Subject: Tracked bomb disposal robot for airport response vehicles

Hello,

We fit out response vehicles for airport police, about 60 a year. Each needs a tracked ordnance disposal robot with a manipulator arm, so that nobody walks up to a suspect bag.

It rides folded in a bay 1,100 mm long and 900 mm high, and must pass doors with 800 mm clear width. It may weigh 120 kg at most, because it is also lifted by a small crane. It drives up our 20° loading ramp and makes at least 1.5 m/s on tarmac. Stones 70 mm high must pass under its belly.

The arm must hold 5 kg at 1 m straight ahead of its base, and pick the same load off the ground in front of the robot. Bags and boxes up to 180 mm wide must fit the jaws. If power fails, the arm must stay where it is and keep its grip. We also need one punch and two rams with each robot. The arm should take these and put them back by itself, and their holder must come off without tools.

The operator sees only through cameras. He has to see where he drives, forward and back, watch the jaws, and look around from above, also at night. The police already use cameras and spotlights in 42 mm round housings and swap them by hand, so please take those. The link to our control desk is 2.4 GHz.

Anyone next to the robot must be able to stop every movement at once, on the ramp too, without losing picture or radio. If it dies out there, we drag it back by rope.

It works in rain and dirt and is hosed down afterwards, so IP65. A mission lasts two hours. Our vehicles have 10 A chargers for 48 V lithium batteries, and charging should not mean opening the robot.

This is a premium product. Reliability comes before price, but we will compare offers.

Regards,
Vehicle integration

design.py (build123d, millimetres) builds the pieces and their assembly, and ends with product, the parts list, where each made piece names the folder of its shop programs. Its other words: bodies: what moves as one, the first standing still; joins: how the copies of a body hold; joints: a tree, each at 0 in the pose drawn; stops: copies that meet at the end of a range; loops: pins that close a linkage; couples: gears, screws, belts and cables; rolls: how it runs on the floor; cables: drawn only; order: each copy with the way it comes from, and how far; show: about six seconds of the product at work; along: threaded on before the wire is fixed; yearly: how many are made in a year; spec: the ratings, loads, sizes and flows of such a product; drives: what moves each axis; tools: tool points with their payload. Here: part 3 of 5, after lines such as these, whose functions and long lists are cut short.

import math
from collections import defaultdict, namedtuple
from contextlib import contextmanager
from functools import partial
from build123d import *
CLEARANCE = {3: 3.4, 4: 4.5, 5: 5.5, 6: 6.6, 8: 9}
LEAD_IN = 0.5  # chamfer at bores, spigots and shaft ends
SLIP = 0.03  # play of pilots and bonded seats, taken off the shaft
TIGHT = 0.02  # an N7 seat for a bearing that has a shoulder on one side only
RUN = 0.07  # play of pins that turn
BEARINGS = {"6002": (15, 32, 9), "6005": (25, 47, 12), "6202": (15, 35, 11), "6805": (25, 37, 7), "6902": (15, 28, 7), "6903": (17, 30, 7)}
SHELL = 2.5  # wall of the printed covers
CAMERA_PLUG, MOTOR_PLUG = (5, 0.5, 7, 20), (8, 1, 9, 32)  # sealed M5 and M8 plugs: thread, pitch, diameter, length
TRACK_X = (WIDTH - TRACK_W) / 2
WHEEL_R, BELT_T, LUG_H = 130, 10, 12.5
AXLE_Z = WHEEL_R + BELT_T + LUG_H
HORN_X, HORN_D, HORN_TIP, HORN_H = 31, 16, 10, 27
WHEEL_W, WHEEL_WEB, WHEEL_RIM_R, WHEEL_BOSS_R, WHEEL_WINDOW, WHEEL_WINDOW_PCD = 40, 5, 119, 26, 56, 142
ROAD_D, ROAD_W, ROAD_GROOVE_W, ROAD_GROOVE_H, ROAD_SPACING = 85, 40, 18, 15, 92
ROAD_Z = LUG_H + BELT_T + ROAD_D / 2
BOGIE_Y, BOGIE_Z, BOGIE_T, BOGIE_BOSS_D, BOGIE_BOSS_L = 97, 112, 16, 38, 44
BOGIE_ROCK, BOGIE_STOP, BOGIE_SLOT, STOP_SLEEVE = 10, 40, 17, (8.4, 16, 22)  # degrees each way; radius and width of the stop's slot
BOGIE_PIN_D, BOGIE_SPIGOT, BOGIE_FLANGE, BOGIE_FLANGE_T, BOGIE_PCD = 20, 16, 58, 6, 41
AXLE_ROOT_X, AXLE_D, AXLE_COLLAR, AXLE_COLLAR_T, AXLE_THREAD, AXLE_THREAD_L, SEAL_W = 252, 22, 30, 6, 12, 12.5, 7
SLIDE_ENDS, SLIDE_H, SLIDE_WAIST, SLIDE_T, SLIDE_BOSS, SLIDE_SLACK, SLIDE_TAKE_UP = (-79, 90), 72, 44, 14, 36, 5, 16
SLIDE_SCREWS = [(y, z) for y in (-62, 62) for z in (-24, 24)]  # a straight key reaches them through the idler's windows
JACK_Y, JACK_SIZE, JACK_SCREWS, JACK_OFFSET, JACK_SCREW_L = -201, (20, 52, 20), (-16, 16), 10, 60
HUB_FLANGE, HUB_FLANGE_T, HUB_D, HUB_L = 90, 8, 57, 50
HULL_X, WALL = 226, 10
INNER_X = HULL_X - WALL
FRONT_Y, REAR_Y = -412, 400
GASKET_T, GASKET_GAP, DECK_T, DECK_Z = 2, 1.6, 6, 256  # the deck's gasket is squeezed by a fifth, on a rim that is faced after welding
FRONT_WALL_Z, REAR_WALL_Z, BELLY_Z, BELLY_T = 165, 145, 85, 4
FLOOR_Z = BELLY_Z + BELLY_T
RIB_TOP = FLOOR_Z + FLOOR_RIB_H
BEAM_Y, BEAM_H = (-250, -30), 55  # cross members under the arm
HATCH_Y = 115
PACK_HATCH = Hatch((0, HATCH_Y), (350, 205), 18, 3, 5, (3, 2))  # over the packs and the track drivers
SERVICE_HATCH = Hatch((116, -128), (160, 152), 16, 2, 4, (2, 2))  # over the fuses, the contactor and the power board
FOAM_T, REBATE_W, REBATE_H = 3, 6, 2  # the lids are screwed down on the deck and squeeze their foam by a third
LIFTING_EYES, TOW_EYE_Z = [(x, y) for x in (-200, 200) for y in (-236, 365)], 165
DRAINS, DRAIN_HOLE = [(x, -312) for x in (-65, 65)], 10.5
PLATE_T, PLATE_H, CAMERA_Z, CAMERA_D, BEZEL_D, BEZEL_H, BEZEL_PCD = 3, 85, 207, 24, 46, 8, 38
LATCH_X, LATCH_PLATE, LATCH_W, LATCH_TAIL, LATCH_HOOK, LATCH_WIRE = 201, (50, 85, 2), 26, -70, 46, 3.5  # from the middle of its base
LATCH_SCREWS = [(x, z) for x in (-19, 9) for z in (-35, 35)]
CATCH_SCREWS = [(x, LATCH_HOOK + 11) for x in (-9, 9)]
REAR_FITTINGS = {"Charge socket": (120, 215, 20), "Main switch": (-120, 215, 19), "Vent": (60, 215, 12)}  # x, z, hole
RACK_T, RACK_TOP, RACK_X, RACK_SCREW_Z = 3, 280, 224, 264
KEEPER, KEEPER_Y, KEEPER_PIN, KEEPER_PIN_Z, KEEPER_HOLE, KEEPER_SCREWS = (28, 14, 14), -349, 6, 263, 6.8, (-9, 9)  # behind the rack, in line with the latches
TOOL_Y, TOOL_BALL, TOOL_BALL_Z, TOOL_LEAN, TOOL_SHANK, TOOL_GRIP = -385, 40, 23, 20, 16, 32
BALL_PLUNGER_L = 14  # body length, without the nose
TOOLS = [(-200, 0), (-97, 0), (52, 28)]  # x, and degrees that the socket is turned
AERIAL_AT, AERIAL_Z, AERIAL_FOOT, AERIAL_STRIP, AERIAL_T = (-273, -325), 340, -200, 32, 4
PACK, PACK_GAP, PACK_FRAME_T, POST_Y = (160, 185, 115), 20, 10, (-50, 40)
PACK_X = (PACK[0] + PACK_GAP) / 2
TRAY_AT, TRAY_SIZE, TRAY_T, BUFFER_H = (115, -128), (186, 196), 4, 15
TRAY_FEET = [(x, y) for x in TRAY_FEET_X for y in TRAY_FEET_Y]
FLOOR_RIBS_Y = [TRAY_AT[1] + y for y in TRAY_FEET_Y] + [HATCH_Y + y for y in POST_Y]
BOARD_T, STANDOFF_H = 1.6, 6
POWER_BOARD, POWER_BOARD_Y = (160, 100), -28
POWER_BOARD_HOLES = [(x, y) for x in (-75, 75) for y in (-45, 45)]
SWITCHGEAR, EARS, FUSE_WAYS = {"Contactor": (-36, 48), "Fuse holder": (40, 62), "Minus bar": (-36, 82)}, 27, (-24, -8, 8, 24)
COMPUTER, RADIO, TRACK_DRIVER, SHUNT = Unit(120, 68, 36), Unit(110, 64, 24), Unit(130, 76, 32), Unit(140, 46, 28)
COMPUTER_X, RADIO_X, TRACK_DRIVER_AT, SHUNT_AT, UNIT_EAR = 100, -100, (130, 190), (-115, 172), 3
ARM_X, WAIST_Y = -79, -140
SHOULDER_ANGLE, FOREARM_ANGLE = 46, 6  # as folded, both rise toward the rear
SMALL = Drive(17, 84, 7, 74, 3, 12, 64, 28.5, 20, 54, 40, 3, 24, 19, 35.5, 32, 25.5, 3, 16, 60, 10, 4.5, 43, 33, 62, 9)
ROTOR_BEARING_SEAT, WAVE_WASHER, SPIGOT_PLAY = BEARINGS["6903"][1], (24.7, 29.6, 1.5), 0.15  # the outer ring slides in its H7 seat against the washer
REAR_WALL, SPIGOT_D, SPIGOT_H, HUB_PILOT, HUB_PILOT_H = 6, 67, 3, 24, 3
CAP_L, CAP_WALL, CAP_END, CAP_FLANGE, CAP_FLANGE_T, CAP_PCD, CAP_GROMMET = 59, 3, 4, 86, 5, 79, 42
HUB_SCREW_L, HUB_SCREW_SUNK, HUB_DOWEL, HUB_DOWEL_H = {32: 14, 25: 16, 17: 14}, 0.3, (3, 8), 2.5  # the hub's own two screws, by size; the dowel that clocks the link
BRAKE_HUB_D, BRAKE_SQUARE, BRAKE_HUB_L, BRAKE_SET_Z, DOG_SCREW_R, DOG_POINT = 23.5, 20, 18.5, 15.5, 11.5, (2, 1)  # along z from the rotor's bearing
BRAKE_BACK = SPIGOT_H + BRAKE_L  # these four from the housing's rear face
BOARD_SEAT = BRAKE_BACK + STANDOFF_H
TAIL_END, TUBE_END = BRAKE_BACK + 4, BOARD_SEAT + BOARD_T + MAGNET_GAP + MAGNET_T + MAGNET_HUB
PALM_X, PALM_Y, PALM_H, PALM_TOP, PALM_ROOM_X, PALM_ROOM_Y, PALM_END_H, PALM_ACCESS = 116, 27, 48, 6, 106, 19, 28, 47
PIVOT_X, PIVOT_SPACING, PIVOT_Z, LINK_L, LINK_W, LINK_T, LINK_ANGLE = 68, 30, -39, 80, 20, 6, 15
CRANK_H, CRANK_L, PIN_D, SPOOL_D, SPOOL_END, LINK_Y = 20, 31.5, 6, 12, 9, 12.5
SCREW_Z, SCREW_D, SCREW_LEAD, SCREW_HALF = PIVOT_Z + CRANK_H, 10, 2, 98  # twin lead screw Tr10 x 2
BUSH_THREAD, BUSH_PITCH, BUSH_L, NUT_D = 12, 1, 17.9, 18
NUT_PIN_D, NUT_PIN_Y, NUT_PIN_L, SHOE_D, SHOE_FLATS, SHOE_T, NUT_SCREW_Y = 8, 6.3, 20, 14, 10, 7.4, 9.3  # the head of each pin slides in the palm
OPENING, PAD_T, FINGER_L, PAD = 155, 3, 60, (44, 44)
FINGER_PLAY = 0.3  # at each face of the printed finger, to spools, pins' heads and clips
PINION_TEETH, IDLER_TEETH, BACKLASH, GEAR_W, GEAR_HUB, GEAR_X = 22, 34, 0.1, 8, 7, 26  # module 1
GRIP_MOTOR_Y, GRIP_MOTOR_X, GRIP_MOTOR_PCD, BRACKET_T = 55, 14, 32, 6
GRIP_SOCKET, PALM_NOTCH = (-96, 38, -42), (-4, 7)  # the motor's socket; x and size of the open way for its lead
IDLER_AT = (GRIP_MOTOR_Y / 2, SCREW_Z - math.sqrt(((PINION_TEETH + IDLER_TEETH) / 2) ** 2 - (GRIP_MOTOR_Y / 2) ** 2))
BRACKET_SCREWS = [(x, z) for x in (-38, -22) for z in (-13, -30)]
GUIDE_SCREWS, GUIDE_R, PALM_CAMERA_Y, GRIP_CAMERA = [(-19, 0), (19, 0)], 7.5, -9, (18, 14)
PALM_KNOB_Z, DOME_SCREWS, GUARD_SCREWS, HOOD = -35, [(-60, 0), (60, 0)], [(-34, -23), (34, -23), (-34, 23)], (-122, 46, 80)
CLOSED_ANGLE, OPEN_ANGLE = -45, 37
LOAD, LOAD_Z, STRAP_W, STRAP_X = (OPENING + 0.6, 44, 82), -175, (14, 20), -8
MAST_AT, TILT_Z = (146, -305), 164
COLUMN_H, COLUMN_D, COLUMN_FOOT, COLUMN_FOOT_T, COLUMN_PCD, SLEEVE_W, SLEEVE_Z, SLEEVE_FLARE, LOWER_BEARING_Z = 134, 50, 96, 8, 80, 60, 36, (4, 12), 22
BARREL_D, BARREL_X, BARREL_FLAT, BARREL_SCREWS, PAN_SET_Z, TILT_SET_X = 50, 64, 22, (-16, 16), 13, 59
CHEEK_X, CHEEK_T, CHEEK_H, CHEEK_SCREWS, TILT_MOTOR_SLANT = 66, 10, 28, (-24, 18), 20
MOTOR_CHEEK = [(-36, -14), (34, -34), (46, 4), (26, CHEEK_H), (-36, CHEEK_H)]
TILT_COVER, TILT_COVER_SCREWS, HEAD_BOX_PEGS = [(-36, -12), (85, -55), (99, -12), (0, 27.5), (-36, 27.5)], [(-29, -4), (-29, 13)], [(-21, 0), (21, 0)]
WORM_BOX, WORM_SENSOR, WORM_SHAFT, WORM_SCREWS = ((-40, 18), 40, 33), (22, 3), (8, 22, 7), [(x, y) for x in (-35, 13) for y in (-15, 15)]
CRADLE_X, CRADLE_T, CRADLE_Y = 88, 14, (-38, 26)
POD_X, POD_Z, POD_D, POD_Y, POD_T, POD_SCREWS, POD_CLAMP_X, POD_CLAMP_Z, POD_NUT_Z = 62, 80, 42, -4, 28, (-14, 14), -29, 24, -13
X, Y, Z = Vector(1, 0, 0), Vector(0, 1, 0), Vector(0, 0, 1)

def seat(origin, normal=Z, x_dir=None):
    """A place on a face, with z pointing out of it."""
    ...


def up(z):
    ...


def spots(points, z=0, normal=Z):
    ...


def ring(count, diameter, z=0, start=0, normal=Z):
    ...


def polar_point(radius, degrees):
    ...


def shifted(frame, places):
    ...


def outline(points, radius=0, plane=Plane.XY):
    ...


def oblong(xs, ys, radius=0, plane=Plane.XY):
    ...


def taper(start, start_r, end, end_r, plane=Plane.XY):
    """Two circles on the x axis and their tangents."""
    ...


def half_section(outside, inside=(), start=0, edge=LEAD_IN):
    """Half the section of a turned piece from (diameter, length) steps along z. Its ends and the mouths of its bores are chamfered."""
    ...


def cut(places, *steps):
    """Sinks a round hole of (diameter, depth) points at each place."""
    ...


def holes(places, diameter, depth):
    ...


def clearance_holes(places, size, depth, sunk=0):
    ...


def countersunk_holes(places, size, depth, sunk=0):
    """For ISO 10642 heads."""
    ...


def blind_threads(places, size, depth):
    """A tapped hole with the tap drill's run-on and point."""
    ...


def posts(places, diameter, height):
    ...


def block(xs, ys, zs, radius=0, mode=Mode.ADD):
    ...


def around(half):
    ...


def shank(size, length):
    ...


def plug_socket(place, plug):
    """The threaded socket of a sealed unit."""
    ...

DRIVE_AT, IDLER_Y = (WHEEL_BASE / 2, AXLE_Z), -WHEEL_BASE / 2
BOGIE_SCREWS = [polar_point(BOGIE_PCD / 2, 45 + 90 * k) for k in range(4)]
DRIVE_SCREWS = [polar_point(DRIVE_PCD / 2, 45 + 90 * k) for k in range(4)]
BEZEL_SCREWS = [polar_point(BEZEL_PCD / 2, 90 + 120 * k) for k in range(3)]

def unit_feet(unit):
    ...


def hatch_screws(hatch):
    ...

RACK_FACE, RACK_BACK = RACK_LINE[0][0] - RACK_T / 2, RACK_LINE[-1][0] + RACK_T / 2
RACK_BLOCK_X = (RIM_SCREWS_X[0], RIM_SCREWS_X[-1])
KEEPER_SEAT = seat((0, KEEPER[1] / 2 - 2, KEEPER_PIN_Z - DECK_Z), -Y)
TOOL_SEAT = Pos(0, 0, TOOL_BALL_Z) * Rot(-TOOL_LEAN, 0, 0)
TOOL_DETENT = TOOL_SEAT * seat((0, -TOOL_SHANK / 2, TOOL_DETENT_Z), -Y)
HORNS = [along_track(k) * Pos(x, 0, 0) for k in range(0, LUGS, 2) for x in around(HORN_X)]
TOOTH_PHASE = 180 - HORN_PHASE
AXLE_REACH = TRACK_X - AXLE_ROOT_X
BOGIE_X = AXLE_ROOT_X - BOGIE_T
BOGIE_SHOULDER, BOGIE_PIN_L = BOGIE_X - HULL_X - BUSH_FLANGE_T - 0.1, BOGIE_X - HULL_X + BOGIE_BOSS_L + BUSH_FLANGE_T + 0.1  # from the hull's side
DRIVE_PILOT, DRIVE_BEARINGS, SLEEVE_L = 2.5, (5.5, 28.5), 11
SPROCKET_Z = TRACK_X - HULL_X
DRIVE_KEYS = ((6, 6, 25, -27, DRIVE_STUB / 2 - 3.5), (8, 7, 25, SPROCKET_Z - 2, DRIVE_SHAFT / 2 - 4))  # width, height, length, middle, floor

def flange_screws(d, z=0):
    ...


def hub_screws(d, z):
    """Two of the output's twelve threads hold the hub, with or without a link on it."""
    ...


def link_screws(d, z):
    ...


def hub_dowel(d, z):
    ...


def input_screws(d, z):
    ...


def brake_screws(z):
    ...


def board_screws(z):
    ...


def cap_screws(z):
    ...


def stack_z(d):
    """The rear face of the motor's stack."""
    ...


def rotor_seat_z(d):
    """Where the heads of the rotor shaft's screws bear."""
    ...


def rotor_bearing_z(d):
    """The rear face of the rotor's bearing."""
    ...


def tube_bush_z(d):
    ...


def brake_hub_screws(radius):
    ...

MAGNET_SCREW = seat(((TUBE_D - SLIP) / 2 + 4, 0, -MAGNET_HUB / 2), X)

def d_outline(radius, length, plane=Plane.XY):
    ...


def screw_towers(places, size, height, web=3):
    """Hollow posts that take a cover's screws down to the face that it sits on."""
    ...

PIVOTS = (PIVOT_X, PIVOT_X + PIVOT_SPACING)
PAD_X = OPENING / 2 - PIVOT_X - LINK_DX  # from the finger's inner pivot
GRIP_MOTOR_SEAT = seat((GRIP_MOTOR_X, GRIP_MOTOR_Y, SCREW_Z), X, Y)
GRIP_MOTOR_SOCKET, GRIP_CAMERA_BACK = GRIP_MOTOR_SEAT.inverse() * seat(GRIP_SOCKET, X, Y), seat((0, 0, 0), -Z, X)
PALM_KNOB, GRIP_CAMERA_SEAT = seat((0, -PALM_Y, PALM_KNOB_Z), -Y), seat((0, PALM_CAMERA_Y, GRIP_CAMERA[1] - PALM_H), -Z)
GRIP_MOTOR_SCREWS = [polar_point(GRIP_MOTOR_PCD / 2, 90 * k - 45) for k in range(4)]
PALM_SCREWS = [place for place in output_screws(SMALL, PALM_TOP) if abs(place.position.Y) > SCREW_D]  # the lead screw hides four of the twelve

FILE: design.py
def nut_x(angle):
    return PIVOT_X - CRANK_H * math.tan(math.radians(angle))


GUIDE_X = (nut_x(CLOSED_ANGLE) + nut_x(OPEN_ANGLE)) / 2


def make_palm():
    with BuildPart() as palm:
        block(around(PALM_X), around(PALM_Y), (-PALM_H, 0), 4)
        block(around(PALM_ROOM_X), around(PALM_ROOM_Y), (-PALM_H, -PALM_TOP), 6.5, Mode.SUBTRACT)
        block(around(PALM_X), around(PALM_ROOM_Y), (-PALM_H, -PALM_END_H), mode=Mode.SUBTRACT)
        holes([seat((0, 0, -PALM_H), -Z)], PALM_ACCESS, PALM_H - PALM_TOP)
        cut([Pos()], (HUB_PILOT + 2 * LEAD_IN, 0), (HUB_PILOT, LEAD_IN), (HUB_PILOT, PALM_TOP))
        clearance_holes(shifted(seat((0, 0, 0), -Z, X), PALM_SCREWS), SMALL.out_screw, PALM_TOP)
        holes([seat((0, 0, 0), -Z, X) * hub_dowel(SMALL, PALM_TOP)], HUB_DOWEL[0] + 0.1, PALM_TOP)
        extrude(oblong((GRIP_MOTOR_X - 1, GEAR_X + GEAR_W + 4), (-44, -PALM_TOP), 3.5, Plane.XZ.offset(-PALM_Y)), PALM_Y - PALM_ROOM_Y + 1, mode=Mode.SUBTRACT)  # window for the idler
        holes([seat((s * x, PALM_Y, PIVOT_Z), Y) for s in (-1, 1) for x in PIVOTS], PIN_D + 0.1, 2 * PALM_Y)
        with BuildSketch(Plane.XZ):  # the nuts' pins run in these slots, which keep the side force off the lead screw
            with Locations(*[(x, SCREW_Z) for x in around(GUIDE_X)]):
                SlotCenterToCenter(nut_x(CLOSED_ANGLE) - nut_x(OPEN_ANGLE) + 12, SHOE_FLATS + 0.1)
        extrude(amount=PALM_Y, both=True, mode=Mode.SUBTRACT)
        holes([seat((s * PALM_X, 0, SCREW_Z), s * X) for s in (-1, 1)], BUSH_THREAD, PALM_X - PALM_ROOM_X)
        holes([seat((x, PALM_Y, z), Y) for x, z in BRACKET_SCREWS], 4, 10)
        x, wide = PALM_NOTCH  # the motor's lead is laid in from below, and the gear guard shuts the notch
        block((x - wide / 2, x + wide / 2), (PALM_ROOM_Y, PALM_Y), (-PALM_H, wide - PALM_H), mode=Mode.SUBTRACT)
        holes([PALM_KNOB], 4, 8)
        holes(spots(DOME_SCREWS + GUIDE_SCREWS), 3, PALM_TOP)
        blind_threads(spots(GUARD_SCREWS, -PALM_H, -Z), 3, 8)
    return palm.part


def make_cable_guide():
    """A saddle over the lead screw; the leads from the wrist pass down its outside."""
    half, wall, skirt = 14, 1.5, 4
    def arch(radius):
        return d_outline(radius, skirt, Plane((0, 0, SCREW_Z), -Z, X))

    with BuildPart() as guide:
        extrude(arch(GUIDE_R), half, both=True)
        for s in (-1, 1):
            block(sorted((s * (half - wall), s * half)), around(GUIDE_R), (SCREW_Z, -PALM_TOP))
            block(sorted((s * (half - wall), s * (GUIDE_SCREWS[1][0] + 4))), around(GUIDE_R), (-PALM_TOP - 3, -PALM_TOP))
        extrude(arch(GUIDE_R - wall), half, both=True, mode=Mode.SUBTRACT)
        block(around(half), around(GUIDE_R), (SCREW_Z - GUIDE_R, SCREW_Z - skirt), mode=Mode.SUBTRACT)
        clearance_holes(spots(GUIDE_SCREWS, -PALM_TOP), 3, 3)
    return guide.part


def make_camera_holder():
    """Plugs the palm's access hole, and points the grip camera along the jaws."""
    (diameter, length), high = GRIP_CAMERA, 18
    with BuildPart() as holder:
        posts([up(-PALM_H)], PALM_ACCESS - 0.6, high)
        holes([up(high - PALM_H)], PALM_ACCESS - 0.6 - 2 * SHELL, high - SHELL)
        posts(spots([(0, PALM_CAMERA_Y)], -PALM_H), diameter + 7, high)
        block(around(diameter / 2 + 1), (-PALM_ACCESS / 2 + SHELL + 1, PALM_CAMERA_Y), (-PALM_H, high - PALM_H))
        cut([GRIP_CAMERA_SEAT * up(length)], (diameter + 0.3, 0), (diameter + 0.3, length), (8.5, length), (8.5, high))
        block((PALM_NOTCH[0] - 5, PALM_NOTCH[0] + 5), (12, PALM_Y), (SHELL - PALM_H, 0), mode=Mode.SUBTRACT)  # way for the motor's cable
        holes([PALM_KNOB], 4.3, 12)
    return holder.part


def make_motor_bracket():
    y, z = IDLER_AT
    with BuildPart() as bracket:
        tongue = [(PALM_Y, z + 7), (y - 7, z + 7), (y - 7, z - 7), (PALM_Y, z - 7)]
        with BuildSketch(Plane.YZ.offset(GRIP_MOTOR_X)) as plate:
            Polygon((PALM_Y, SCREW_Z - 19), (GRIP_MOTOR_Y + 19, SCREW_Z - 19), (GRIP_MOTOR_Y + 19, -0.5), (PALM_Y, -0.5), *tongue, align=None)
            fillet(plate.vertices().group_by(Axis.X)[-1], 4)
            fillet(plate.vertices().filter_by(lambda v: v.X < PALM_Y + 1 and abs(v.Y - z) < 8), 3.1)
        extrude(amount=BRACKET_T)
        block((-45, GRIP_MOTOR_X), (PALM_Y, PALM_Y + BRACKET_T), (SCREW_Z - 19, -0.5))
        face = GRIP_MOTOR_SEAT * Pos(0, 0, BRACKET_T)
        holes([face], 25.1, BRACKET_T)
        clearance_holes(shifted(face, spots(GRIP_MOTOR_SCREWS[:3])), 4, BRACKET_T)
        boss = GEAR_X - 0.1 - GRIP_MOTOR_X
        posts([seat((GRIP_MOTOR_X, y, z), X)], 13, boss)
        holes([seat((GRIP_MOTOR_X + boss, y, z), X)], PIN_D, boss + 1)
        countersunk_holes([seat((x, PALM_Y + BRACKET_T, z), Y) for x, z in BRACKET_SCREWS], 4, BRACKET_T)
    return bracket.part


def make_grip_motor():
    with BuildPart() as case:
        revolve(half_section([(40, 19), (42, 64), (41, 2), (42, 46), (25, 2)], start=-131), Axis.Z)  # encoder, motor, gearbox, pilot
        x, y, z = GRIP_MOTOR_SOCKET.position
        extrude(taper(0, 6, math.hypot(x, y), 5, Plane((0, 0, z), (x, y, 0), Z)), -12)  # angled socket on the encoder
        plug_socket(GRIP_MOTOR_SOCKET, MOTOR_PLUG)
        holes([Pos(0, 0, 2)], WORM_SHAFT[0] + 0.1, 12)
        holes(spots(GRIP_MOTOR_SCREWS), 4, 8)
    return case.part


def make_motor_shaft():
    """The flat looks toward +x."""
    diameter, length, across = WORM_SHAFT
    with BuildPart() as shaft:
        revolve(half_section([(diameter - 0.02, length + 9)], start=-9), Axis.Z)
        block((across - diameter / 2, diameter), around(diameter), (length - 17, length), mode=Mode.SUBTRACT)
    return shaft.part


def gear_outline(teeth):
    """Involute teeth of module 1 and 20 degrees; one of them stands on +x."""
    base, root, tip = teeth / 2 * math.cos(math.radians(20)), teeth / 2 - 1.25, teeth / 2 + 1
    involute = lambda r: math.tan(math.acos(base / r)) - math.acos(base / r)
    half = lambda r: math.degrees((math.pi / 2 - BACKLASH) / teeth + involute(teeth / 2) - involute(max(r, base)))
    at = lambda r, side: polar_point(r, side * half(r))
    with BuildSketch() as tooth:
        with BuildLine():
            Polyline(at(base, -1), at(root - 1, -1), at(root - 1, 1), at(base, 1))
            for side in (-1, 1):
                ThreePointArc(at(base, side), at((base + tip) / 2, side), at(tip, side))
            RadiusArc(at(tip, -1), at(tip, 1), -tip)
        make_face()
    with BuildSketch() as wheel:
        Circle(root)
        with PolarLocations(0, teeth):
            add(tooth.sketch)
    return wheel.sketch


def gear_set_screw(bore):
    return seat((bore / 2 + 4, 0, GEAR_W + GEAR_HUB / 2), X)


def make_pinion(bore):
    with BuildPart() as gear:
        extrude(gear_outline(PINION_TEETH), GEAR_W)
        posts([Pos(0, 0, GEAR_W)], bore + 8, GEAR_HUB)
        holes([Pos(0, 0, GEAR_W + GEAR_HUB)], bore, GEAR_W + GEAR_HUB)
        holes([gear_set_screw(bore)], 4, 5)
    return gear.part


make_motor_pinion, make_screw_pinion = partial(make_pinion, WORM_SHAFT[0]), partial(make_pinion, SCREW_D)


def make_idler_gear():
    with BuildPart() as gear:
        extrude(gear_outline(IDLER_TEETH), GEAR_W)
        holes([Pos(0, 0, GEAR_W)], PIN_D + 0.1, GEAR_W)
    return gear.part


def make_idler_pin():
    with BuildPart() as pin:
        revolve(half_section([(PIN_D + 0.03, GEAR_X + GEAR_W + 0.1 - GRIP_MOTOR_X), (10, 2)]), Axis.Z)
    return pin.part


def make_lead_screw():
    """Tr10 x 2, right hand on one half and left hand on the other; the flat looks toward +x."""
    journal = PALM_ROOM_X - SCREW_HALF - 0.5
    with BuildPart() as screw:
        revolve(half_section([(8, journal), (SCREW_D - 0.02, 2 * SCREW_HALF), (8, journal)], start=-SCREW_HALF - journal), Axis.Z)
        block((SCREW_D / 2 - 0.5, SCREW_D), around(5), (GEAR_X + GEAR_W, GEAR_X + GEAR_W + GEAR_HUB), mode=Mode.SUBTRACT)
    return screw.part


NUT_SCREWS = [seat((0, NUT_D / 2, z), Y) for z in around(NUT_SCREW_Y)]


def make_trunnion_nut():
    with BuildPart() as nut:
        revolve(half_section([(NUT_D, 2 * LINK_Y - 0.4)], start=0.2 - LINK_Y), Axis.Z)
        holes([seat((0, 0, s * LINK_Y), s * Z) for s in (-1, 1)], NUT_PIN_D, LINK_Y - NUT_PIN_Y)
        holes([seat((NUT_D / 2, 0, 0), X)], SCREW_D + 0.1, NUT_D)
        holes(NUT_SCREWS, 3, NUT_D / 2)
    return nut.part


def make_nut_pin(diameter=NUT_PIN_D - SLIP):
    """Its shank works the link's fork, and the flats of its head slide in the palm."""
    with BuildPart() as pin:
        revolve(half_section([(diameter, NUT_PIN_L - SHOE_T), (SHOE_D, SHOE_T)]), Axis.Z)
        for side in (-1, 1):
            block(sorted((side * SHOE_FLATS / 2, side * SHOE_D)), around(SHOE_D), (0, NUT_PIN_L), mode=Mode.SUBTRACT)
    return pin.part


def make_screw_bush():
    """Screwed in with a pin spanner until the lead screw has 0.2 of end play."""
    with BuildPart() as bush:
        revolve(half_section([(BUSH_THREAD, BUSH_L)], edge=0.6), Axis.Z)
        cut([Pos(0, 0, BUSH_L)], (8 + RUN, 0), (8 + RUN, 9), (0, 11.4))
        cut(ring(2, 6, normal=-Z), (2.5, 0), (2.5, 3), (0, 3.75))
    return bush.part


def make_outer_link():
    with BuildPart() as link:
        extrude(taper(0, LINK_W / 2, LINK_L, LINK_W / 2), LINK_T)
        holes(spots([(0, 0), (LINK_L, 0)], LINK_T), SPOOL_END, LINK_T)
    return link.part

def make_inner_link():
    """The hardened fork behind its pivot takes the pin of the nut."""
    with BuildPart() as link:
        with BuildSketch() as plate:
            add(taper(0, LINK_W / 2, LINK_L, LINK_W / 2))
            tine = [(0, LINK_W / 2), (2 - CRANK_H, LINK_W / 2), (-CRANK_L, 7.5)]
            Polygon(*tine, *[(x, -y) for x, y in reversed(tine)], align=None)
            with Locations((-CRANK_L, 0)):
                SlotCenterToCenter(2 * (CRANK_L - CRANK_H + 0.5), NUT_PIN_D + 0.1, mode=Mode.SUBTRACT)
        extrude(amount=LINK_T)
        holes(spots([(0, 0), (LINK_L, 0)], LINK_T), SPOOL_END, LINK_T)
    return link.part


def make_link_spool():
    end = PALM_ROOM_Y - 0.1 - LINK_Y
    with BuildPart() as spool:
        revolve(half_section([(SPOOL_END + 0.04, end), (SPOOL_D, 2 * LINK_Y), (SPOOL_END + 0.04, end)], [(PIN_D + RUN, 2 * (end + LINK_Y))], -end - LINK_Y, 0.3), Axis.Z)
    return spool.part


def make_link_pin():
    """The groove takes a DIN 6799 clip."""
    with BuildPart() as pin:
        revolve(half_section([(PIN_D, 1.5), (5, 0.8), (PIN_D, 2 * PALM_Y), (10, 2)], start=-PALM_Y - 2.3, edge=0.3), Axis.Z)
    return pin.part


def make_finger():
    """Its inner pivot is at the origin. The holes are reamed after printing."""
    face, heel = PAD_X + PAD_T, PIVOT_SPACING + 9
    with BuildPart() as finger:
        extrude(outline([(face, 18), (face, -FINGER_L), (face + 14, -FINGER_L), (24, -42), (heel, -6), (heel, 18)], 3, Plane.XZ), PALM_Y - FINGER_PLAY, both=True)
        block((face, heel), around(PALM_ROOM_Y - 0.1 + FINGER_PLAY), (-LINK_W / 2 - 2, 18), mode=Mode.SUBTRACT)
        holes([seat((x, PALM_Y, 0), Y) for x in (0, PIVOT_SPACING)], PIN_D + 0.1, 2 * PALM_Y)
    return finger.part


def make_finger_pad():
    with BuildPart() as pad:
        block(around(PAD[0] / 2), around(PAD[1] / 2), (0, PAD_T), 4)
    return pad.part


def make_gripper_cover():
    left, right, back = HOOD
    wide, deep = PALM_X + 3, PALM_Y + 4
    with BuildPart() as cover:
        extrude(outline([(-wide, -24), (wide, -24), (wide, SHELL), (45, 8), (-45, 8), (-wide, SHELL)], 2, Plane.XZ), deep, both=True)
        extrude(outline([(-84, -25), (84, -25), (72, -10), (-72, -10)], plane=Plane.XZ), deep, mode=Mode.SUBTRACT)
        extrude(outline([(PALM_Y, -PALM_H), (back, -PALM_H), (back, -3), (back - 8, 5), (PALM_Y, 5)], plane=Plane.YZ.offset(left)), right - left)
        extrude(outline([(PALM_Y, -PALM_H), (back - SHELL, -PALM_H), (back - SHELL, -4), (back - 9, SHELL), (PALM_Y + 3, SHELL), (PALM_Y, 0)], plane=Plane.YZ.offset(left + SHELL)), right - left - 2 * SHELL, mode=Mode.SUBTRACT)
        block(around(PALM_X + 0.4), around(PALM_Y + 0.4), (-PALM_H, 0), mode=Mode.SUBTRACT)
        holes([Pos(0, 0, 8)], SMALL.out_d + 5, 8)
        cut(spots(DOME_SCREWS, 8), (7.5, 0), (7.5, 8 - SHELL), (CLEARANCE[3], 8 - SHELL), (CLEARANCE[3], 8))
    return cover.part


def make_gear_guard():
    left, right, back = HOOD
    with BuildPart() as guard:
        extrude(outline([(-40, -PALM_Y - 2), (40, -PALM_Y - 2), (40, PALM_Y), (right, PALM_Y + 6), (right, back), (left, back), (left, PALM_Y + 6), (-40, PALM_Y + 6)], 3), 1.5)
        clearance_holes(spots(GUARD_SCREWS, 1.5), 3, 1.5)
        holes([Pos(0, 0, 1.5)], PALM_ACCESS, 1.5)  # reaches the screws of the palm
    return guard.part


def make_grip_camera():
    with BuildPart() as camera:
        revolve(half_section([GRIP_CAMERA]), Axis.Z)
        plug_socket(GRIP_CAMERA_BACK, CAMERA_PLUG)
        holes([up(GRIP_CAMERA[1])], 14, 2)
    return camera.part


def make_load():
    with BuildPart() as pack:
        Box(*LOAD)
        fillet(pack.edges(), 5)
    return pack.part


def make_load_tape():
    long, deep, high = LOAD
    with BuildPart() as tape:
        extrude(oblong(around(deep / 2 + 0.5), around(high / 2 + 0.5), 5.5, Plane.YZ.offset(STRAP_X)), STRAP_W[1] / 2, both=True)
        block(around(long / 2 - 5), around(deep / 2 + 0.5), around(STRAP_W[0] / 2))
        extrude(oblong(around(deep / 2), around(high / 2), 5, Plane.YZ), long, both=True, mode=Mode.SUBTRACT)
    return tape.part


# ================================================================ pan and tilt head
COLUMN_PLUG = seat((0, SLEEVE_W / 2 + 1, PAN_SET_Z), Y)


def make_column():
    _, outside, wide = BEARINGS["6002"]
    lower = LOWER_BEARING_Z + wide
    with BuildPart() as column:
        revolve(half_section([(COLUMN_FOOT, COLUMN_FOOT_T), (SLEEVE_W + 2, SLEEVE_Z - COLUMN_FOOT_T), (COLUMN_D, COLUMN_H - SLEEVE_Z)], [(outside - TIGHT, lower), (25, COLUMN_H - lower - wide), (outside - TIGHT, wide)]), Axis.Z)
        clearance_holes(ring(4, COLUMN_PCD, COLUMN_FOOT_T), 5, COLUMN_FOOT_T)
        holes([COLUMN_PLUG], 8, SLEEVE_W / 2)  # reaches the set screw, and is plugged
    return column.part


def make_column_sleeve():
    high = COLUMN_H - SLEEVE_Z
    with BuildPart() as sleeve:
        block(around(SLEEVE_W / 2), around(SLEEVE_W / 2), (0, high), 10)
        chamfer(sleeve.edges().group_by(Axis.Z)[-1], 2)
        loft([oblong(around(SLEEVE_W / 2 + out), around(SLEEVE_W / 2 + out), 10 + out, Plane.XY.offset(z)) for out, z in ((SLEEVE_FLARE[0], 0), (0, SLEEVE_FLARE[1]))])
        holes([Pos(0, 0, high)], COLUMN_D + 0.3, high)
    return sleeve.part


SPINDLE_TOP = TILT_Z - BARREL_FLAT


def make_pan_spindle():
    bore, _, wide = BEARINGS["6002"]
    top = [(bore - SLIP, COLUMN_H - LOWER_BEARING_Z - wide), (bore, wide), (19, 2), (44, SPINDLE_TOP - COLUMN_H - 2)]
    with BuildPart() as spindle:
        revolve(half_section([(bore - SLIP, LOWER_BEARING_Z - 5.1), (14.3, 1.1), *top], start=4), Axis.Z)
        cut([seat((0, 0, 4), -Z)], (WORM_SHAFT[0], 0), (WORM_SHAFT[0], 14), (0, 16.4))
        holes([seat((0, bore / 2, PAN_SET_Z), Y)], 4, 5)
        countersunk_holes(spots([(x, 0) for x in BARREL_SCREWS], COLUMN_H + 2, -Z), 5, SPINDLE_TOP - COLUMN_H - 2)
    return spindle.part


def make_tilt_barrel():
    """Its axis is z; its flat looks toward -y."""
    bore, _, wide = BEARINGS["6902"]
    with BuildPart() as barrel:
        revolve(half_section([(bore, wide), (18, CHEEK_X - BARREL_X), (BARREL_D, 2 * BARREL_X), (18, CHEEK_X - BARREL_X), (bore, wide)], start=-CHEEK_X - wide), Axis.Z)
        block(around(BARREL_D), (-BARREL_D, -BARREL_FLAT), around(24), mode=Mode.SUBTRACT)
        cut([Pos(0, 0, CHEEK_X + wide)], (WORM_SHAFT[0], 0), (WORM_SHAFT[0], 21), (0, 23.4))
        cut([seat((BARREL_D / 2, 0, TILT_SET_X), X)], (5.5, 0), (5.5, 12), (4, 12), (4, BARREL_D / 2 - 2))
        blind_threads([seat((0, -BARREL_FLAT, z), -Y) for z in BARREL_SCREWS], 5, 12)
    return barrel.part


TILT_MOTOR_SEAT = Pos(0, 0, CHEEK_T) * Rot(0, 0, 180 - TILT_MOTOR_SLANT) * Rot(180, 0, 0)  # on the right cheek


def cheek(corners, rear):
    """z = 0 is its inner face; the rear is along x, by the sign given."""
    _, outside, wide = BEARINGS["6902"]
    extrude(outline(corners, 4), CHEEK_T)
    cut([seat((0, 0, 0), -Z)], (outside + 2 * LEAD_IN, 0), (outside, LEAD_IN), (outside, wide), (23, wide), (23, CHEEK_T))
    blind_threads([seat((rear * y, CHEEK_H, CHEEK_T / 2), Y) for y in CHEEK_SCREWS], 4, 7.5)


def make_motor_cheek():
    with BuildPart() as plate:
        cheek(MOTOR_CHEEK, 1)
        countersunk_holes(shifted(TILT_MOTOR_SEAT, spots(WORM_SCREWS, CHEEK_T)), 4, CHEEK_T)
        holes(spots(TILT_COVER_SCREWS, CHEEK_T), 3, CHEEK_T)
    return plate.part


def make_bearing_cheek():
    with BuildPart() as plate:
        cheek([(-30, -CHEEK_H), (30, -CHEEK_H), (30, CHEEK_H), (-30, CHEEK_H)], -1)
        holes(spots(HEAD_BOX_PEGS, CHEEK_T), 5.4, CHEEK_T)
    return plate.part


def make_worm_motor():
    xs, wide, deep = WORM_BOX
    with BuildPart() as case:
        block(xs, around(wide / 2), (-deep, 0), 3)
        posts([seat((xs[0], 0, -deep / 2), -X)], 31.5, 52)
        posts([seat((0, 0, -deep), -Z)], *WORM_SENSOR)
        holes([Pos()], WORM_SHAFT[0] + 0.1, 10)
        holes(spots(WORM_SCREWS), 4, 8)
    return case.part


def cable_notch(place, width, height, depth):
    """Open to a cover's rim, so that the cover goes over a lead that has its plug on."""
    with BuildSketch(Plane(place)) as notch:
        SlotCenterToCenter(2 * height, width)
    extrude(notch.sketch, -depth, mode=Mode.SUBTRACT)


def make_tilt_motor_cover():
    """Drawn as the right cheek is, from its outer face."""
    high = WORM_BOX[2] + WORM_SENSOR[1] + 0.5 + SHELL
    with BuildPart() as cover:
        extrude(outline(TILT_COVER, 6), high)
        chamfer(cover.edges().group_by(Axis.Z)[-1], 1.5)
        with BuildSketch():
            add(outline(TILT_COVER, 6))
            offset(amount=-SHELL)
        extrude(amount=high - SHELL, mode=Mode.SUBTRACT)
        screw_towers(spots(TILT_COVER_SCREWS), 3, high)
        cable_notch(seat((-12, -24, 0), (-1, -3, 0), Z), 6.5, 18, 7)
    return cover.part


def make_head_box():
    """Drawn as the left cheek is, from its outer face; the spotlight's lead runs through it. Two hooks snap behind the cheek, so that it pulls off by hand, and two pegs in the cheek's holes keep it from sliding down."""
    def rim(inset, z, half_x, half_y):
        return oblong(around(half_x - inset), around(half_y - inset), 5 - inset, Plane.XY.offset(z))

    with BuildPart() as box:
        loft([rim(0, 0, 29, 27), rim(0, 18, 29, 27), rim(0, 35, 27, 8)], ruled=True)
        loft([rim(SHELL, 0, 29, 27), rim(SHELL, 17, 29, 27), rim(SHELL, 35 - SHELL, 27, 9.5)], ruled=True, mode=Mode.SUBTRACT)
        for place in (seat((0, -27, 0), -Y, Z), seat((-29, 14, 0), -X, Z)):
            cable_notch(place, 7, 9, 2 * SHELL)
        hook = [(28, 0), (30.2, 0), (30.2, -CHEEK_T - 0.1), (29.2, -CHEEK_T - 0.9), (29.2, -CHEEK_T - 1.4), (30.6, -CHEEK_T - 3), (32.2, -CHEEK_T - 3), (32.2, 5), (28, 5)]
        for s in (-1, 1):
            extrude(outline([(s * x, z) for x, z in hook], plane=Plane.XZ), 5, both=True)
            block(sorted((s * 18, s * 27)), around(3), (0, 12))  # carries a peg from the side wall
        posts(spots(HEAD_BOX_PEGS, -4), 5, 5)
    return box.part


POD_SEATS = [(s * POD_X + x, POD_Y) for s in (-1, 1) for x in POD_SCREWS]
CRADLE_SCREWS = [(x, y) for x in around(CHEEK_X + CHEEK_T / 2) for y in CHEEK_SCREWS]


def make_cradle():
    """z = 0 lies on the cheeks; the fin at its right guards the lamp."""
    with BuildPart() as cradle:
        under = [(-CRADLE_X, 0), (-50, 0), (-30, 4), (30, 4), (50, 0), (CRADLE_X + 4, 0)]
        over = [(CRADLE_X + 32, 36), (CRADLE_X + 26, 41), (CRADLE_X + 5, CRADLE_T), (20, CRADLE_T), (0, CRADLE_T + 4), (-20, CRADLE_T), (-CRADLE_X, CRADLE_T)]
        extrude(outline(under + over, 2, Plane.XZ.offset(-CRADLE_Y[1])), CRADLE_Y[1] - CRADLE_Y[0])
        clearance_holes(spots(CRADLE_SCREWS, CRADLE_T), 4, CRADLE_T, 4.5)
        clearance_holes(spots(POD_SEATS, 0, -Z), 4, CRADLE_T, 5)
    return cradle.part


POD_FOOT = CHEEK_H + CRADLE_T - POD_Z


def make_pod_clamp():
    """Drawn about the axis of the camera or lamp that it grips."""
    left = POD_CLAMP_X - 8
    with BuildPart() as clamp:
        with BuildSketch(Plane.XZ):
            add(outline([(-22, POD_FOOT), (26, POD_FOOT), (30, -20), (30, 4), (0, 4), (0, POD_CLAMP_Z), (left, POD_CLAMP_Z), (left, -20)], 3))
            Circle(POD_D / 2 + 5)
            Circle(POD_D / 2, mode=Mode.SUBTRACT)
            with Locations((left / 2 - 1, 5)):
                Rectangle(-left, 2, mode=Mode.SUBTRACT)
        extrude(amount=POD_T / 2, both=True)
        holes([seat((POD_CLAMP_X, POD_T / 2, POD_NUT_Z), Y)], 10.2, POD_T)
        clearance_holes([Pos(POD_CLAMP_X, 0, POD_CLAMP_Z)], 5, POD_CLAMP_Z - POD_NUT_Z + 10)
        holes(spots([(x, 0) for x in POD_SCREWS], POD_FOOT, -Z), 5, 10)
    return clamp.part


def make_cross_dowel():
    with BuildPart() as dowel:
        revolve(half_section([(10, POD_T)], start=-POD_T / 2), Axis.Z)
        holes([seat((5, 0, 0), X)], 5, 10)
    return dowel.part


def make_tee_screw(size, length):
    with BuildPart() as screw:
        revolve(outline([*shank(size, length), (size + 1, 0), (size + 1, 8), (0, 8)], plane=Plane.XZ), Axis.Z)
        block(around(18), around(size + 1), (8, 14), 3)
    return screw.part


def make_pod(length):
    """A camera or lamp in a sealed tube; it looks along +z."""
    with BuildPart() as pod:
        revolve(half_section([(10, 8), (POD_D, length)], start=32 - length - 8, edge=1), Axis.Z)
        holes([Pos(0, 0, 32)], POD_D - 4, 3)
    return pod.part


# ================================================================ where each copy lies, what it moves with, and the order of assembly
PLACES, BODIES, JOINS, STEPS, FASTENERS = defaultdict(list), defaultdict(list, hull=[]), [], [[]], {}
JOINTS, COUPLES, LOOPS, STOPS, DRIVES, CABLE_TUBES = [], [], [], [], [], []
SCREW_KINDS = {"Cap screw": "ISO4762", "Button screw": "ISO7380", "Countersunk screw": "ISO10642", "Set screw": "ISO4026", "Hex screw": "ISO4017"}
CAP, BUTTON, SUNK, SET, HEX = SCREW_KINDS
CLEAR = 400  # a way in from the open


def xyz(vector):
    return [round(v, 4) + 0.0 for v in Vector(vector)]


def way_of(place, local=Z):
    return Vector((place * Pos(Vector(local))).position - place.position)


def lay(name, place, body):
    PLACES[name].append(place)
    BODIES[body].append(copy := f"{name}-{len(PLACES[name])}")
    return copy


def coming(way):
    """The way that a piece comes from: one direction, straight moves from its place outward, or a word for what is sprung or wound in."""
    if isinstance(way, str):
        return {"in_place": way}
    return {"path": [xyz(move) for move in way]} if isinstance(way, list) else {"from": xyz(way.normalized()), "travel": CLEAR}


def put(names, way=None, **words):
    STEPS[-1].append({"put": list(names), **(coming(way) if way is not None else {}), **words})
    return list(names)


def fit(name, places, body, way=Z, to=None, join=None):
    """Lays copies, and fits them along their own axis `way`; `join` says how they hold on the copy `to`."""
    names, steps = [], defaultdict(list)
    for place in places if isinstance(places, list) else [places]:
        names.append(lay(name, place, body))
        turned = way if way is None or isinstance(way, str) else [way_of(place, move) for move in way] if isinstance(way, list) else way_of(place, way)
        steps[str(turned is None or coming(turned))] += [(names[-1], turned)]
    for step in steps.values():
        put([copy for copy, _ in step], step[0][1])
    JOINS.extend([copy, to, join] for copy in names if join)
    return names if isinstance(places, list) else names[0]


def unit(place, way, *parts):
    """The (name, body) parts of one bought unit go in together."""
    turned = way if way is None else [way_of(place, move) for move in way] if isinstance(way, list) else way_of(place, way)
    return put([lay(name, place * Pos(0, 0, *lift or [0]), body) for name, body, *lift in parts], turned)


def screw(kind, size, length, places, body, way=Z):
    # Every screw is set in medium threadlocker, which also seals the threads that pass through a wall of the hull; not listed as a join
    name = f"{kind} M{size}x{length}"
    FASTENERS[name] = {"bought": f"{SCREW_KINDS[kind]} M{size}x{length}", "finish": "blackened steel"}
    return fit(name, places, body, way)


def bearing(number, place, way, inner_body, outer_body):
    return unit(place, way, (f"Bearing {number} inner", inner_body), (f"Bearing {number} outer", outer_body))


@contextmanager
def built_aside(name, way, **words):
    STEPS.append([])
    yield
    steps = STEPS.pop()
    STEPS[-1].append({"group": name, "steps": steps})
    put([f"@{name}"], way, **words)


def hinge(name, on, moves, place, axis, **words):
    JOINTS.append({"name": name, "type": "hinge", "on": on, "moves": moves, "at": xyz(place.position), "axis": xyz(axis), **words})


def facing_front(y, x=0, z=0):
    return seat((x, y, z), -Y, X)


# ---------------------------------------------------------------- hull
SHUNT_SEAT = facing_front(REAR_Y - WALL, *SHUNT_AT)


def weld_hull():
    pan = fit("Belly pan", Pos(), "hull", None)
    walls = [fit("Front wall", facing_front(FRONT_Y + WALL), "hull", Y, pan, "weld"), fit("Rear wall", facing_front(REAR_Y), "hull", Y, pan, "weld")]
    sides = [fit(name, seat((x, 0, 0), X, Y), "hull", way, pan, "weld") for name, x, way in (("Left hull side", -HULL_X, -Z), ("Right hull side", INNER_X, Z))]
    walls += fit("Cross member", [facing_front(y + WALL / 2) for y in BEAM_Y], "hull", Y)
    walls += fit("Floor rib", [facing_front(y + WALL / 2) for y in FLOOR_RIBS_Y], "hull", Y, pan, "weld")
    JOINS.extend([wall, side, "weld"] for wall in walls for side in sides)
    fit("Drain nut", spots(DRAINS, FLOOR_Z), "hull", Z, pan, "press")
    fit("Drain plug", spots(DRAINS, BELLY_Z, -Z), "hull")
    fit("Eye bolt", seat((0, REAR_Y, TOW_EYE_Z), Y, X), "hull")
    fit("Shunt regulator", SHUNT_SEAT, "hull", [5 * Z, CLEAR * Y])
    screw(CAP, 4, 12, shifted(SHUNT_SEAT, spots(unit_feet(SHUNT), UNIT_EAR)), "hull", [12 * Z, 40 * Z])


def fit_wheel(name, body, carrier, axle, turn=0):
    """An axle, and on it a wheel with its two bearings, packed with grease between a lip seal and a cap."""
    stub = fit("Wheel axle", axle, carrier)
    wide = BEARINGS["6202"][2]
    middle = axle * up(AXLE_REACH)
    with built_aside(body, way_of(axle)):
        wheel = fit(name, middle * Rot(0, 0, turn), body, None)
        for z in (-wide, 0):
            _, outer = bearing("6202", middle * up(z), Z, carrier, body)
            JOINS.append([outer, wheel, "press"])
        fit("Bore circlip", middle * up(wide), body, Z, wheel, "snap")
        fit("Wheel seal", middle * up(-WHEEL_W / 2), body, -Z, wheel, "press")
    fit("Shaft circlip", middle * up(wide), carrier, Z, stub, "snap")  # circlips are sprung into their grooves with pliers
    fit("Hub cap", middle * up(WHEEL_W / 2 - SEAL_W), body, Z, wheel, "press")
    hinge(body, carrier, body, middle, X)
    return wheel


def fit_track_side(side, s):
    def outside(y, z, x=HULL_X, x_dir=Y):
        return seat((s * x, y, z), s * X, x_dir)

    drive, shaft = outside(*DRIVE_AT), f"{side} sprocket"
    keyed = drive * Rot(0, 0, -TOOTH_PHASE)
    motor = put([lay("Track gearmotor", drive, "hull"), lay("Track gearmotor output", keyed, shaft)], [-13 * s * X, CLEAR * Z])
    with built_aside(f"{side} drive hub", s * X):
        fit("Drive shaft", keyed, shaft, None)
        for z in DRIVE_BEARINGS:
            bearing("6005", drive * up(z), Z, shaft, "hull")
            fit("Seal sleeve", drive * up(z + BEARINGS["6005"][2]), shaft)
        hub = fit("Drive hub", drive, "hull")
        fit("Hub circlip", drive * up(DRIVE_BEARINGS[0] - 2), "hull", -Z, hub, "snap")
        fit("Shaft seal", drive * up(HUB_L) * Rot(180, 0, 0), "hull", -Z, hub, "press")
        for width, _, _, middle, floor in DRIVE_KEYS:
            fit(f"Key {width}", keyed * seat((floor, 0, middle), X, Z), shaft)
    # The flanges on the hull (hubs, bezels, waist, column) are bedded in flange sealant, which is not drawn
    screw(CAP, 6, 30, shifted(drive, spots(DRIVE_SCREWS, HUB_FLANGE_T)), "hull")
    sprocket = fit("Sprocket", keyed * up(SPROCKET_Z), shaft)  # no guard, since the robot is worked from a distance
    fit("End washer", drive * up(SPROCKET_Z + WHEEL_W / 2), shaft)
    screw(CAP, 8, 20, drive * up(SPROCKET_Z + WHEEL_W / 2 + 5), shaft)
    hinge(f"{side} track", "hull", shaft, drive, X)
    DRIVES.append({"joint": f"{side} track", "by": motor, "rated": 36, "peak": 90, "speed": 720, "brake": True})

    slide, jack = outside(IDLER_Y, AXLE_Z), outside(JACK_Y, AXLE_Z)
    fit("Idler slide", slide, "hull")  # its screws are torqued once the track is tight
    fit("Washer M8", shifted(slide, spots(SLIDE_SCREWS, SLIDE_T)), "hull")
    screw(CAP, 8, 30, shifted(slide, spots(SLIDE_SCREWS, SLIDE_T + 2)), "hull")
    fit("Jack block", jack, "hull")
    screw(CAP, 6, 30, shifted(jack, spots([(0, z) for z in JACK_SCREWS], JACK_SIZE[2])), "hull")
    fit("Nut M8", jack * seat((JACK_SIZE[0] / 2, 0, JACK_OFFSET), X), "hull")
    screw(HEX, 8, JACK_SCREW_L, slide * seat((SLIDE_ENDS[1] + JACK_SCREW_L, 0, JACK_OFFSET), X), "hull")
    axle = outside(IDLER_Y, AXLE_Z, AXLE_ROOT_X)
    idler = fit_wheel("Idler", f"{side} idler", "hull", axle, -TOOTH_PHASE)

    road_wheels = []
    for end, y in zip(("front", "rear"), around(BOGIE_Y)):
        body, pivot, pin = f"{side} {end} bogie", outside(y, BOGIE_Z, BOGIE_X, s * Y), outside(y, BOGIE_Z)
        fit("Bogie pin", pin, "hull")
        screw(SUNK, 6, 16, shifted(pin, spots(BOGIE_SCREWS, BOGIE_FLANGE_T)), "hull")
        stop = fit("Stop sleeve", outside(y, BOGIE_Z + BOGIE_STOP), "hull")
        screw(CAP, 8, 30, outside(y, BOGIE_Z + BOGIE_STOP) * up(STOP_SLEEVE[2]), "hull")
        with built_aside(body, s * X):
            bogie = fit("Bogie", pivot, body, None)
            fit("Bogie bush", [pivot, pivot * seat((0, 0, BOGIE_BOSS_L), -Z)], body, -Z, bogie, "press")
            for k, x in enumerate(around(ROAD_SPACING / 2)):
                axle = pivot * Pos(x, ROAD_Z - BOGIE_Z, BOGIE_T)
                road_wheels.append(fit_wheel("Road wheel", f"{side} {end} road wheel {'ab'[k]}", body, axle))
        fit("Washer M8", pin * up(BOGIE_PIN_L), "hull")
        screw(CAP, 8, 20, pin * up(BOGIE_PIN_L + 2), "hull")
        hinge(body, "hull", body, pivot, X, range=around(BOGIE_ROCK), holds_by="load")
        STOPS.extend({"joint": body, "at": angle, "between": [bogie, stop]} for angle in around(BOGIE_ROCK))

    loop = seat((s * TRACK_X, 0, AXLE_Z), -s * X, Y)
    with built_aside(f"{side} belt", "wound"):
        cord = fit("Track cord", loop, "hull", None)
        track = fit("Track", loop, "hull", "poured", cord, "overmould")
    horns = [loop * horn * Rot(180, 0, 0) for horn in HORNS]
    fit("Guide horn", horns[0::2], "hull", [2 * Z, -CLEAR * X])
    beside_bogies = [horn for horn in horns[1::2] if horn.position.Z < ROAD_Z and abs(horn.position.Y) < BOGIE_Y + ROAD_SPACING / 2]
    fit("Guide horn", [horn for horn in horns[1::2] if horn not in beside_bogies], "hull", [2 * Z, HORN_X * X, -CLEAR * Z])  # between hull and track
    for horn in beside_bogies:  # through the gap between them
        put([lay("Guide horn", horn, "hull")], [2 * Z, -horn.position.Y * Y, -s * HORN_X * X, -CLEAR * Z])
    fit("Track bolt", [loop * horn * up(BELT_T) for horn in HORNS], "hull")
    COUPLES.append({"follows": f"{side} idler", "drive": f"{side} track", "between": [idler, sprocket], "belt": track})


UNIT_SEATS = {
    "Computer": [seat((COMPUTER_X, FRONT_Y + WALL, CAMERA_Z), Y, -X)],
    "Radio": [seat((RADIO_X, FRONT_Y + WALL, CAMERA_Z), Y, -X)],
    "Track driver": [seat((s * INNER_X, *TRACK_DRIVER_AT), -s * X, -s * Y) for s in (-1, 1)],
}
TRAY = Pos(*TRAY_AT, RIB_TOP + BUFFER_H)
POWER = TRAY * Pos(0, POWER_BOARD_Y, TRAY_T + STANDOFF_H)
PACKS = Pos(0, HATCH_Y, RIB_TOP)
CAMERA_SEATS = [facing_front(FRONT_Y - PLATE_T, 0, CAMERA_Z), seat((0, REAR_Y, CAMERA_Z), Y, -X)]


def equip_hull():
    for (name, seats), case in zip(UNIT_SEATS.items(), (COMPUTER, RADIO, TRACK_DRIVER)):
        for place in seats:
            fit(name, place, "hull", [5 * Z, CLEAR * Y])
            screw(CAP, 4, 10, shifted(place, spots(unit_feet(case), UNIT_EAR)), "hull", [12 * Z, 40 * Z])
    fit("Rubber buffer", shifted(TRAY, spots(TRAY_FEET, -BUFFER_H)), "hull", [20 * Z, -12 * Y, CLEAR * Z])
    with built_aside("power tray", [20 * Z, -12 * Y, CLEAR * Z]):
        fit("Power tray", TRAY, "hull", None)
        fit("Standoff", shifted(POWER, spots(POWER_BOARD_HOLES, -STANDOFF_H)), "hull")
        fit("Power board", POWER, "hull")
        screw(CAP, 3, 6, shifted(POWER, spots(POWER_BOARD_HOLES, BOARD_T)), "hull")
        for name, at in SWITCHGEAR.items():
            fit(name, TRAY * Pos(*at, TRAY_T), "hull")
            screw(CAP, 4, 8, shifted(TRAY * Pos(*at, TRAY_T), spots([(x, 0) for x in around(EARS)], 4)), "hull")
    screw(BUTTON, 5, 10, shifted(TRAY, spots(TRAY_FEET, TRAY_T)), "hull")
    fit("Pack frame", PACKS, "hull")
    fit("Pack post", shifted(PACKS, spots([(0, y) for y in POST_Y])), "hull")
    for name, (x, z, _) in REAR_FITTINGS.items():
        fit(name, seat((x, REAR_Y, z), Y), "hull")
        fit(f"{name} nut", seat((x, REAR_Y - WALL, z), -Y), "hull", [30 * Z])
    fit("Front plate", facing_front(FRONT_Y), "hull")
    for place, length in zip(CAMERA_SEATS, (20, 16)):
        unit(place, Z, ("Drive camera", "hull"), ("Drive camera window", "hull", 4))
        fit("Camera bezel", place, "hull")
        screw(BUTTON, 3, length, shifted(place, spots(BEZEL_SCREWS, BEZEL_H)), "hull")


LATCHES = [facing_front(FRONT_Y - PLATE_T, s * LATCH_X, CAMERA_Z) for s in (-1, 1)]


def finish_hull():
    fit("Battery pack", [PACKS * Pos(x, 0, 0) for x in around(PACK_X)], "hull")
    fit("Pack clamp", PACKS * up(PACK[2]), "hull")
    fit("Thumb screw M6", shifted(PACKS, spots([(0, y) for y in POST_Y], PACK[2] + 3)), "hull")
    for hatch, gasket, lid in ((PACK_HATCH, "Hatch gasket", "Hatch"), (SERVICE_HATCH, "Service gasket", "Service hatch")):
        place = Pos(*hatch.at, DECK_Z)
        fit(gasket, place * up(-REBATE_H), "hull", Z, "Deck-1", "glue")
        fit(lid, place, "hull")
        screw(BUTTON, hatch.screw, 8, shifted(place, spots(hatch_screws(hatch), hatch.thickness)), "hull")
    with built_aside("aerial", Z):
        bracket = fit("Aerial bracket", Pos(0, AERIAL_AT[1], 0), "hull", None)
        fit("Aerial stay", facing_front(AERIAL_AT[1] - AERIAL_STRIP / 2 + AERIAL_T), "hull", Z, bracket, "weld")
        unit(Pos(*AERIAL_AT, AERIAL_Z), Z, ("Aerial base", "hull"), ("Aerial cap", "hull"))
        fit("Aerial nut", seat((*AERIAL_AT, AERIAL_Z - AERIAL_T), -Z), "hull")
    screw(BUTTON, 5, 10, spots([(AERIAL_FOOT, AERIAL_AT[1] + y) for y in around(8)], DECK_Z + AERIAL_T), "hull")
    for place, s in zip(LATCHES, (-1, 1)):
        fit("Latch base", place, "hull")
        fit("Latch screw", shifted(place, spots([(s * x, z) for x, z in LATCH_SCREWS], LATCH_PLATE[2])), "hull")
    for side, x in zip(("left", "right"), around(LATCH_X)):
        place = Pos(x, KEEPER_Y, DECK_Z)
        with built_aside(f"{side} rack keeper", [20 * Z, -CLEAR * Y]):
            keeper = fit("Rack keeper", place, "hull", None)
            fit("Keeper pin", place * KEEPER_SEAT, "hull", Z, keeper, "press")
        screw(CAP, 4, 20, shifted(place, spots([(x, 0) for x in KEEPER_SCREWS], KEEPER[2])), "hull")
    # The rack is pushed onto the keepers' pins with its front raised, and then lowered over two of the deck's screws.
    with built_aside("tool rack", [-10 * Y, CLEAR * Z], turn={"at": [0, RACK_BACK, DECK_Z], "axis": xyz(-X), "angle": 5.5}):
        fit("Tool rack", Pos(), "hull", None)
        for x in RACK_BLOCK_X:
            fit("Rack block", Pos(x, RACK_FACE + RACK_T, DECK_Z), "hull", -Z)
            fit("Rack bolt", facing_front(RACK_FACE, x, RACK_SCREW_Z), "hull")
        for place in LATCHES:
            fit("Catch plate", place, "hull")
            screw(BUTTON, 4, 10, shifted(place, spots(CATCH_SCREWS, 3.5)), "hull")
            fit("Lock nut M4", shifted(place, spots(CATCH_SCREWS, 2 - RACK_T, -Z)), "hull", [8 * Z, -CLEAR * Y])
        for (x, turn), head in zip(TOOLS, ("Punch head", "Ram head", "Ram head")):
            socket = Pos(x, TOOL_Y, RACK_TOP) * Rot(0, 0, turn)
            with built_aside(f"tool socket {'abc'[len(PLACES['Tool socket'])]}", Z):
                ball = fit("Tool socket", socket, "hull", None)
                fit("Insert M6", [socket * seat((0, 0, 0), -Z), socket * TOOL_DETENT * up(BALL_PLUNGER_L)], "hull", Z, ball, "press")  # all inserts are knurled and melted in
            screw(BUTTON, 6, 10, seat((x, TOOL_Y, RACK_TOP - RACK_T), -Z), "hull")
            fit("Tool handle", socket * TOOL_SEAT, "hull")
            fit(head, socket * TOOL_SEAT * up(66), "hull")
            unit(socket * TOOL_DETENT * seat((0, 0, 0.4), -Z), -Z, ("Ball plunger body", "hull"), ("Ball plunger ball", "hull"))
    for place in LATCHES:
        unit(place, [4 * Y, CLEAR * Z], ("Latch lever", "hull"), ("Latch bail", "hull"))

# ---------------------------------------------------------------- arm
def fit_joint(name, d, frame, link, bodies, housing):
    """The drive in a housing that is already there. `link` is the frame turned to the link on its output."""
    case, output, rotor, size = *bodies, f"{name} rotor", f"size {d.size}"
    rear = frame * up(-d.length)
    back = rear * seat((0, 0, 0), -Z, X)
    fit("Wave washer", frame * up(rotor_bearing_z(d) - WAVE_WASHER[2]), case)
    stator, *_ = unit(frame * up(stack_z(d)), Z, (f"Stator {size}", case), (f"End winding {size}", case, -d.winding), (f"End winding {size}", case, d.stack))
    with built_aside(f"{name} reducer", way_of(frame)):
        _, flange, wave = put([lay(f"Reducer housing {size}", frame, case), lay(f"Reducer output {size}", link, output), lay(f"Reducer input {size}", frame, rotor)])
        with built_aside(f"{name} rotor shaft", way_of(frame, -Z)):
            shaft = fit(f"Rotor shaft {size}", frame, rotor, None)
            fit("Tube bush", frame * up(tube_bush_z(d)), rotor, Z, shaft, "press")
        screw(CAP, d.in_screw, d.in_screw_l, shifted(frame, input_screws(d, rotor_seat_z(d))), rotor)
        magnets = fit(f"Rotor {size}", frame * up(stack_z(d)), rotor, -Z, shaft, "glue")
        tail = frame * up(rotor_bearing_z(d))
        inner, _ = bearing("6903", tail, -Z, rotor, case)
        fit("Brake hub", tail, rotor, -Z, shaft, "glue")
        fit("Dog screw", shifted(tail, brake_hub_screws(DOG_SCREW_R)), rotor)
    screw(CAP, d.screw, d.screw_l, shifted(frame, flange_screws(d, d.flange_t)), case)
    unit(rear * up(-SPIGOT_H), -Z, ("Brake body", case), ("Brake disc", rotor))
    screw(CAP, 3, 20, shifted(rear, brake_screws(1 - BRAKE_BACK)), case)
    fit("Rotor magnet ring", back * up(TAIL_END), rotor, Z, shaft, "glue")
    fit("Standoff", shifted(rear, board_screws(-BRAKE_BACK)), case)
    fit("Joint board", back * up(BOARD_SEAT), case)
    screw(CAP, 3, 6, shifted(rear, board_screws(-BOARD_SEAT - BOARD_T)), case)
    face = link * up(d.out_z)
    hub = fit(f"Output hub {size}", face, output)
    screw(SUNK, d.out_screw, HUB_SCREW_L[d.size], shifted(face, hub_screws(d, d.hub_t - HUB_SCREW_SUNK)), output)
    fit("Hub dowel", face * hub_dowel(d, d.hub_t + HUB_DOWEL_H - HUB_DOWEL[1]), output, Z, hub, "press")
    CABLE_TUBES.append(fit("Wrist cable tube" if d is SMALL else "Cable tube", rear * up(-TUBE_END), output, Z, hub, "glue"))
    fit("Output magnet ring", back * up(TUBE_END), output)
    fit("Ring screw", back * up(TUBE_END) * MAGNET_SCREW, output)
    JOINS.extend([[stator, housing, "glue"], [inner, shaft, "press"]])
    return stator, magnets, wave, flange


def bolt_link(d, face, length, thickness, body):
    """A link that lies on its hub, and the seal round the leads that come out of the tube."""
    screw(CAP, d.out_screw, length, shifted(face, link_screws(d, thickness)), body)
    fit("Arm lead seal", face * up(HUB_PILOT_H), body, Z, CABLE_TUBES[len(PLACES["Arm lead seal"])], "press")


def close_joint(d, frame, body, cap="Joint cap"):
    """The cap goes on once all its leads are plugged in. Their other ends go to a cap that is still open, to a hatch, or to a sealed plug."""
    rear = frame * up(-d.length)
    back = rear * seat((0, 0, 0), -Z, X)
    fit("Cap seal", back * up(0.6), body)
    with built_aside(f"cap {len(PLACES['Cap seal'])}", way_of(back)):
        lid = fit(cap, back, body, None)
        fit("Grommet", back * seat((SPIGOT_D / 2 + CAP_WALL, 0, CAP_GROMMET), X), body, Z, lid, "snap")
    screw(CAP, 3, 10, shifted(rear, cap_screws(-CAP_FLANGE_T)), body)


# Each joint has its whole range. Where two would meet, the controller keeps to these zones, in degrees from the stowed pose:
#   waist 0 to 2, or under -73: the shoulder goes to 134; straight ahead the arm passes between the stowed tools
#   waist -73 to 7 otherwise:   the shoulder stops at 105, over tools and aerial, which is low enough to reach the ground
#   waist over 7:               the shoulder stops at 72, over the head
#   elbow under 20:             the gripper hangs beside the head, so waist -85 to 5, pan up to 15, tilt up to 12; the arm unfolds at waist -12, and the shoulder takes the gripper past the head only at -12 or under
#   a tool in the right socket: pan -135 to 150 up to a tilt of 45, and -110 to 60 above that
def drive_joint(name, d, on, moves, frame, axis, span, speed, parts, housing_moves=False):
    stator, magnets, wave, flange = parts
    ratio, _, rated, peak = REDUCERS[d.size]
    hinge(name, on, moves, frame, axis, range=span)
    hinge(f"{name} rotor", moves if housing_moves else on, f"{name} rotor", frame, axis)
    COUPLES.append({"follows": f"{name} rotor", "drive": name, "ratio": ratio if housing_moves else -ratio, "between": [wave, flange], "unit": True})
    DRIVES.append({"joint": name, "by": [stator, magnets], "rated": rated, "peak": peak, "speed": speed, "brake": True})


# Ratio; in N m the mean torque that the reducer bears at these low speeds, the joint's rating, and its peak at the board's 10 A and 70 % efficiency.
REDUCERS = {32: (160, 281, 225, 240), 25: (160, 108, 90, 195), 17: (100, 51, 35, 70)}
ALONG_UPPER, ALONG_FORE = Vector(0, *polar_point(1, SHOULDER_ANGLE)), -Vector(0, *polar_point(1, FOREARM_ANGLE))
WAIST = Pos(ARM_X, WAIST_Y, DECK_Z - DECK_T)
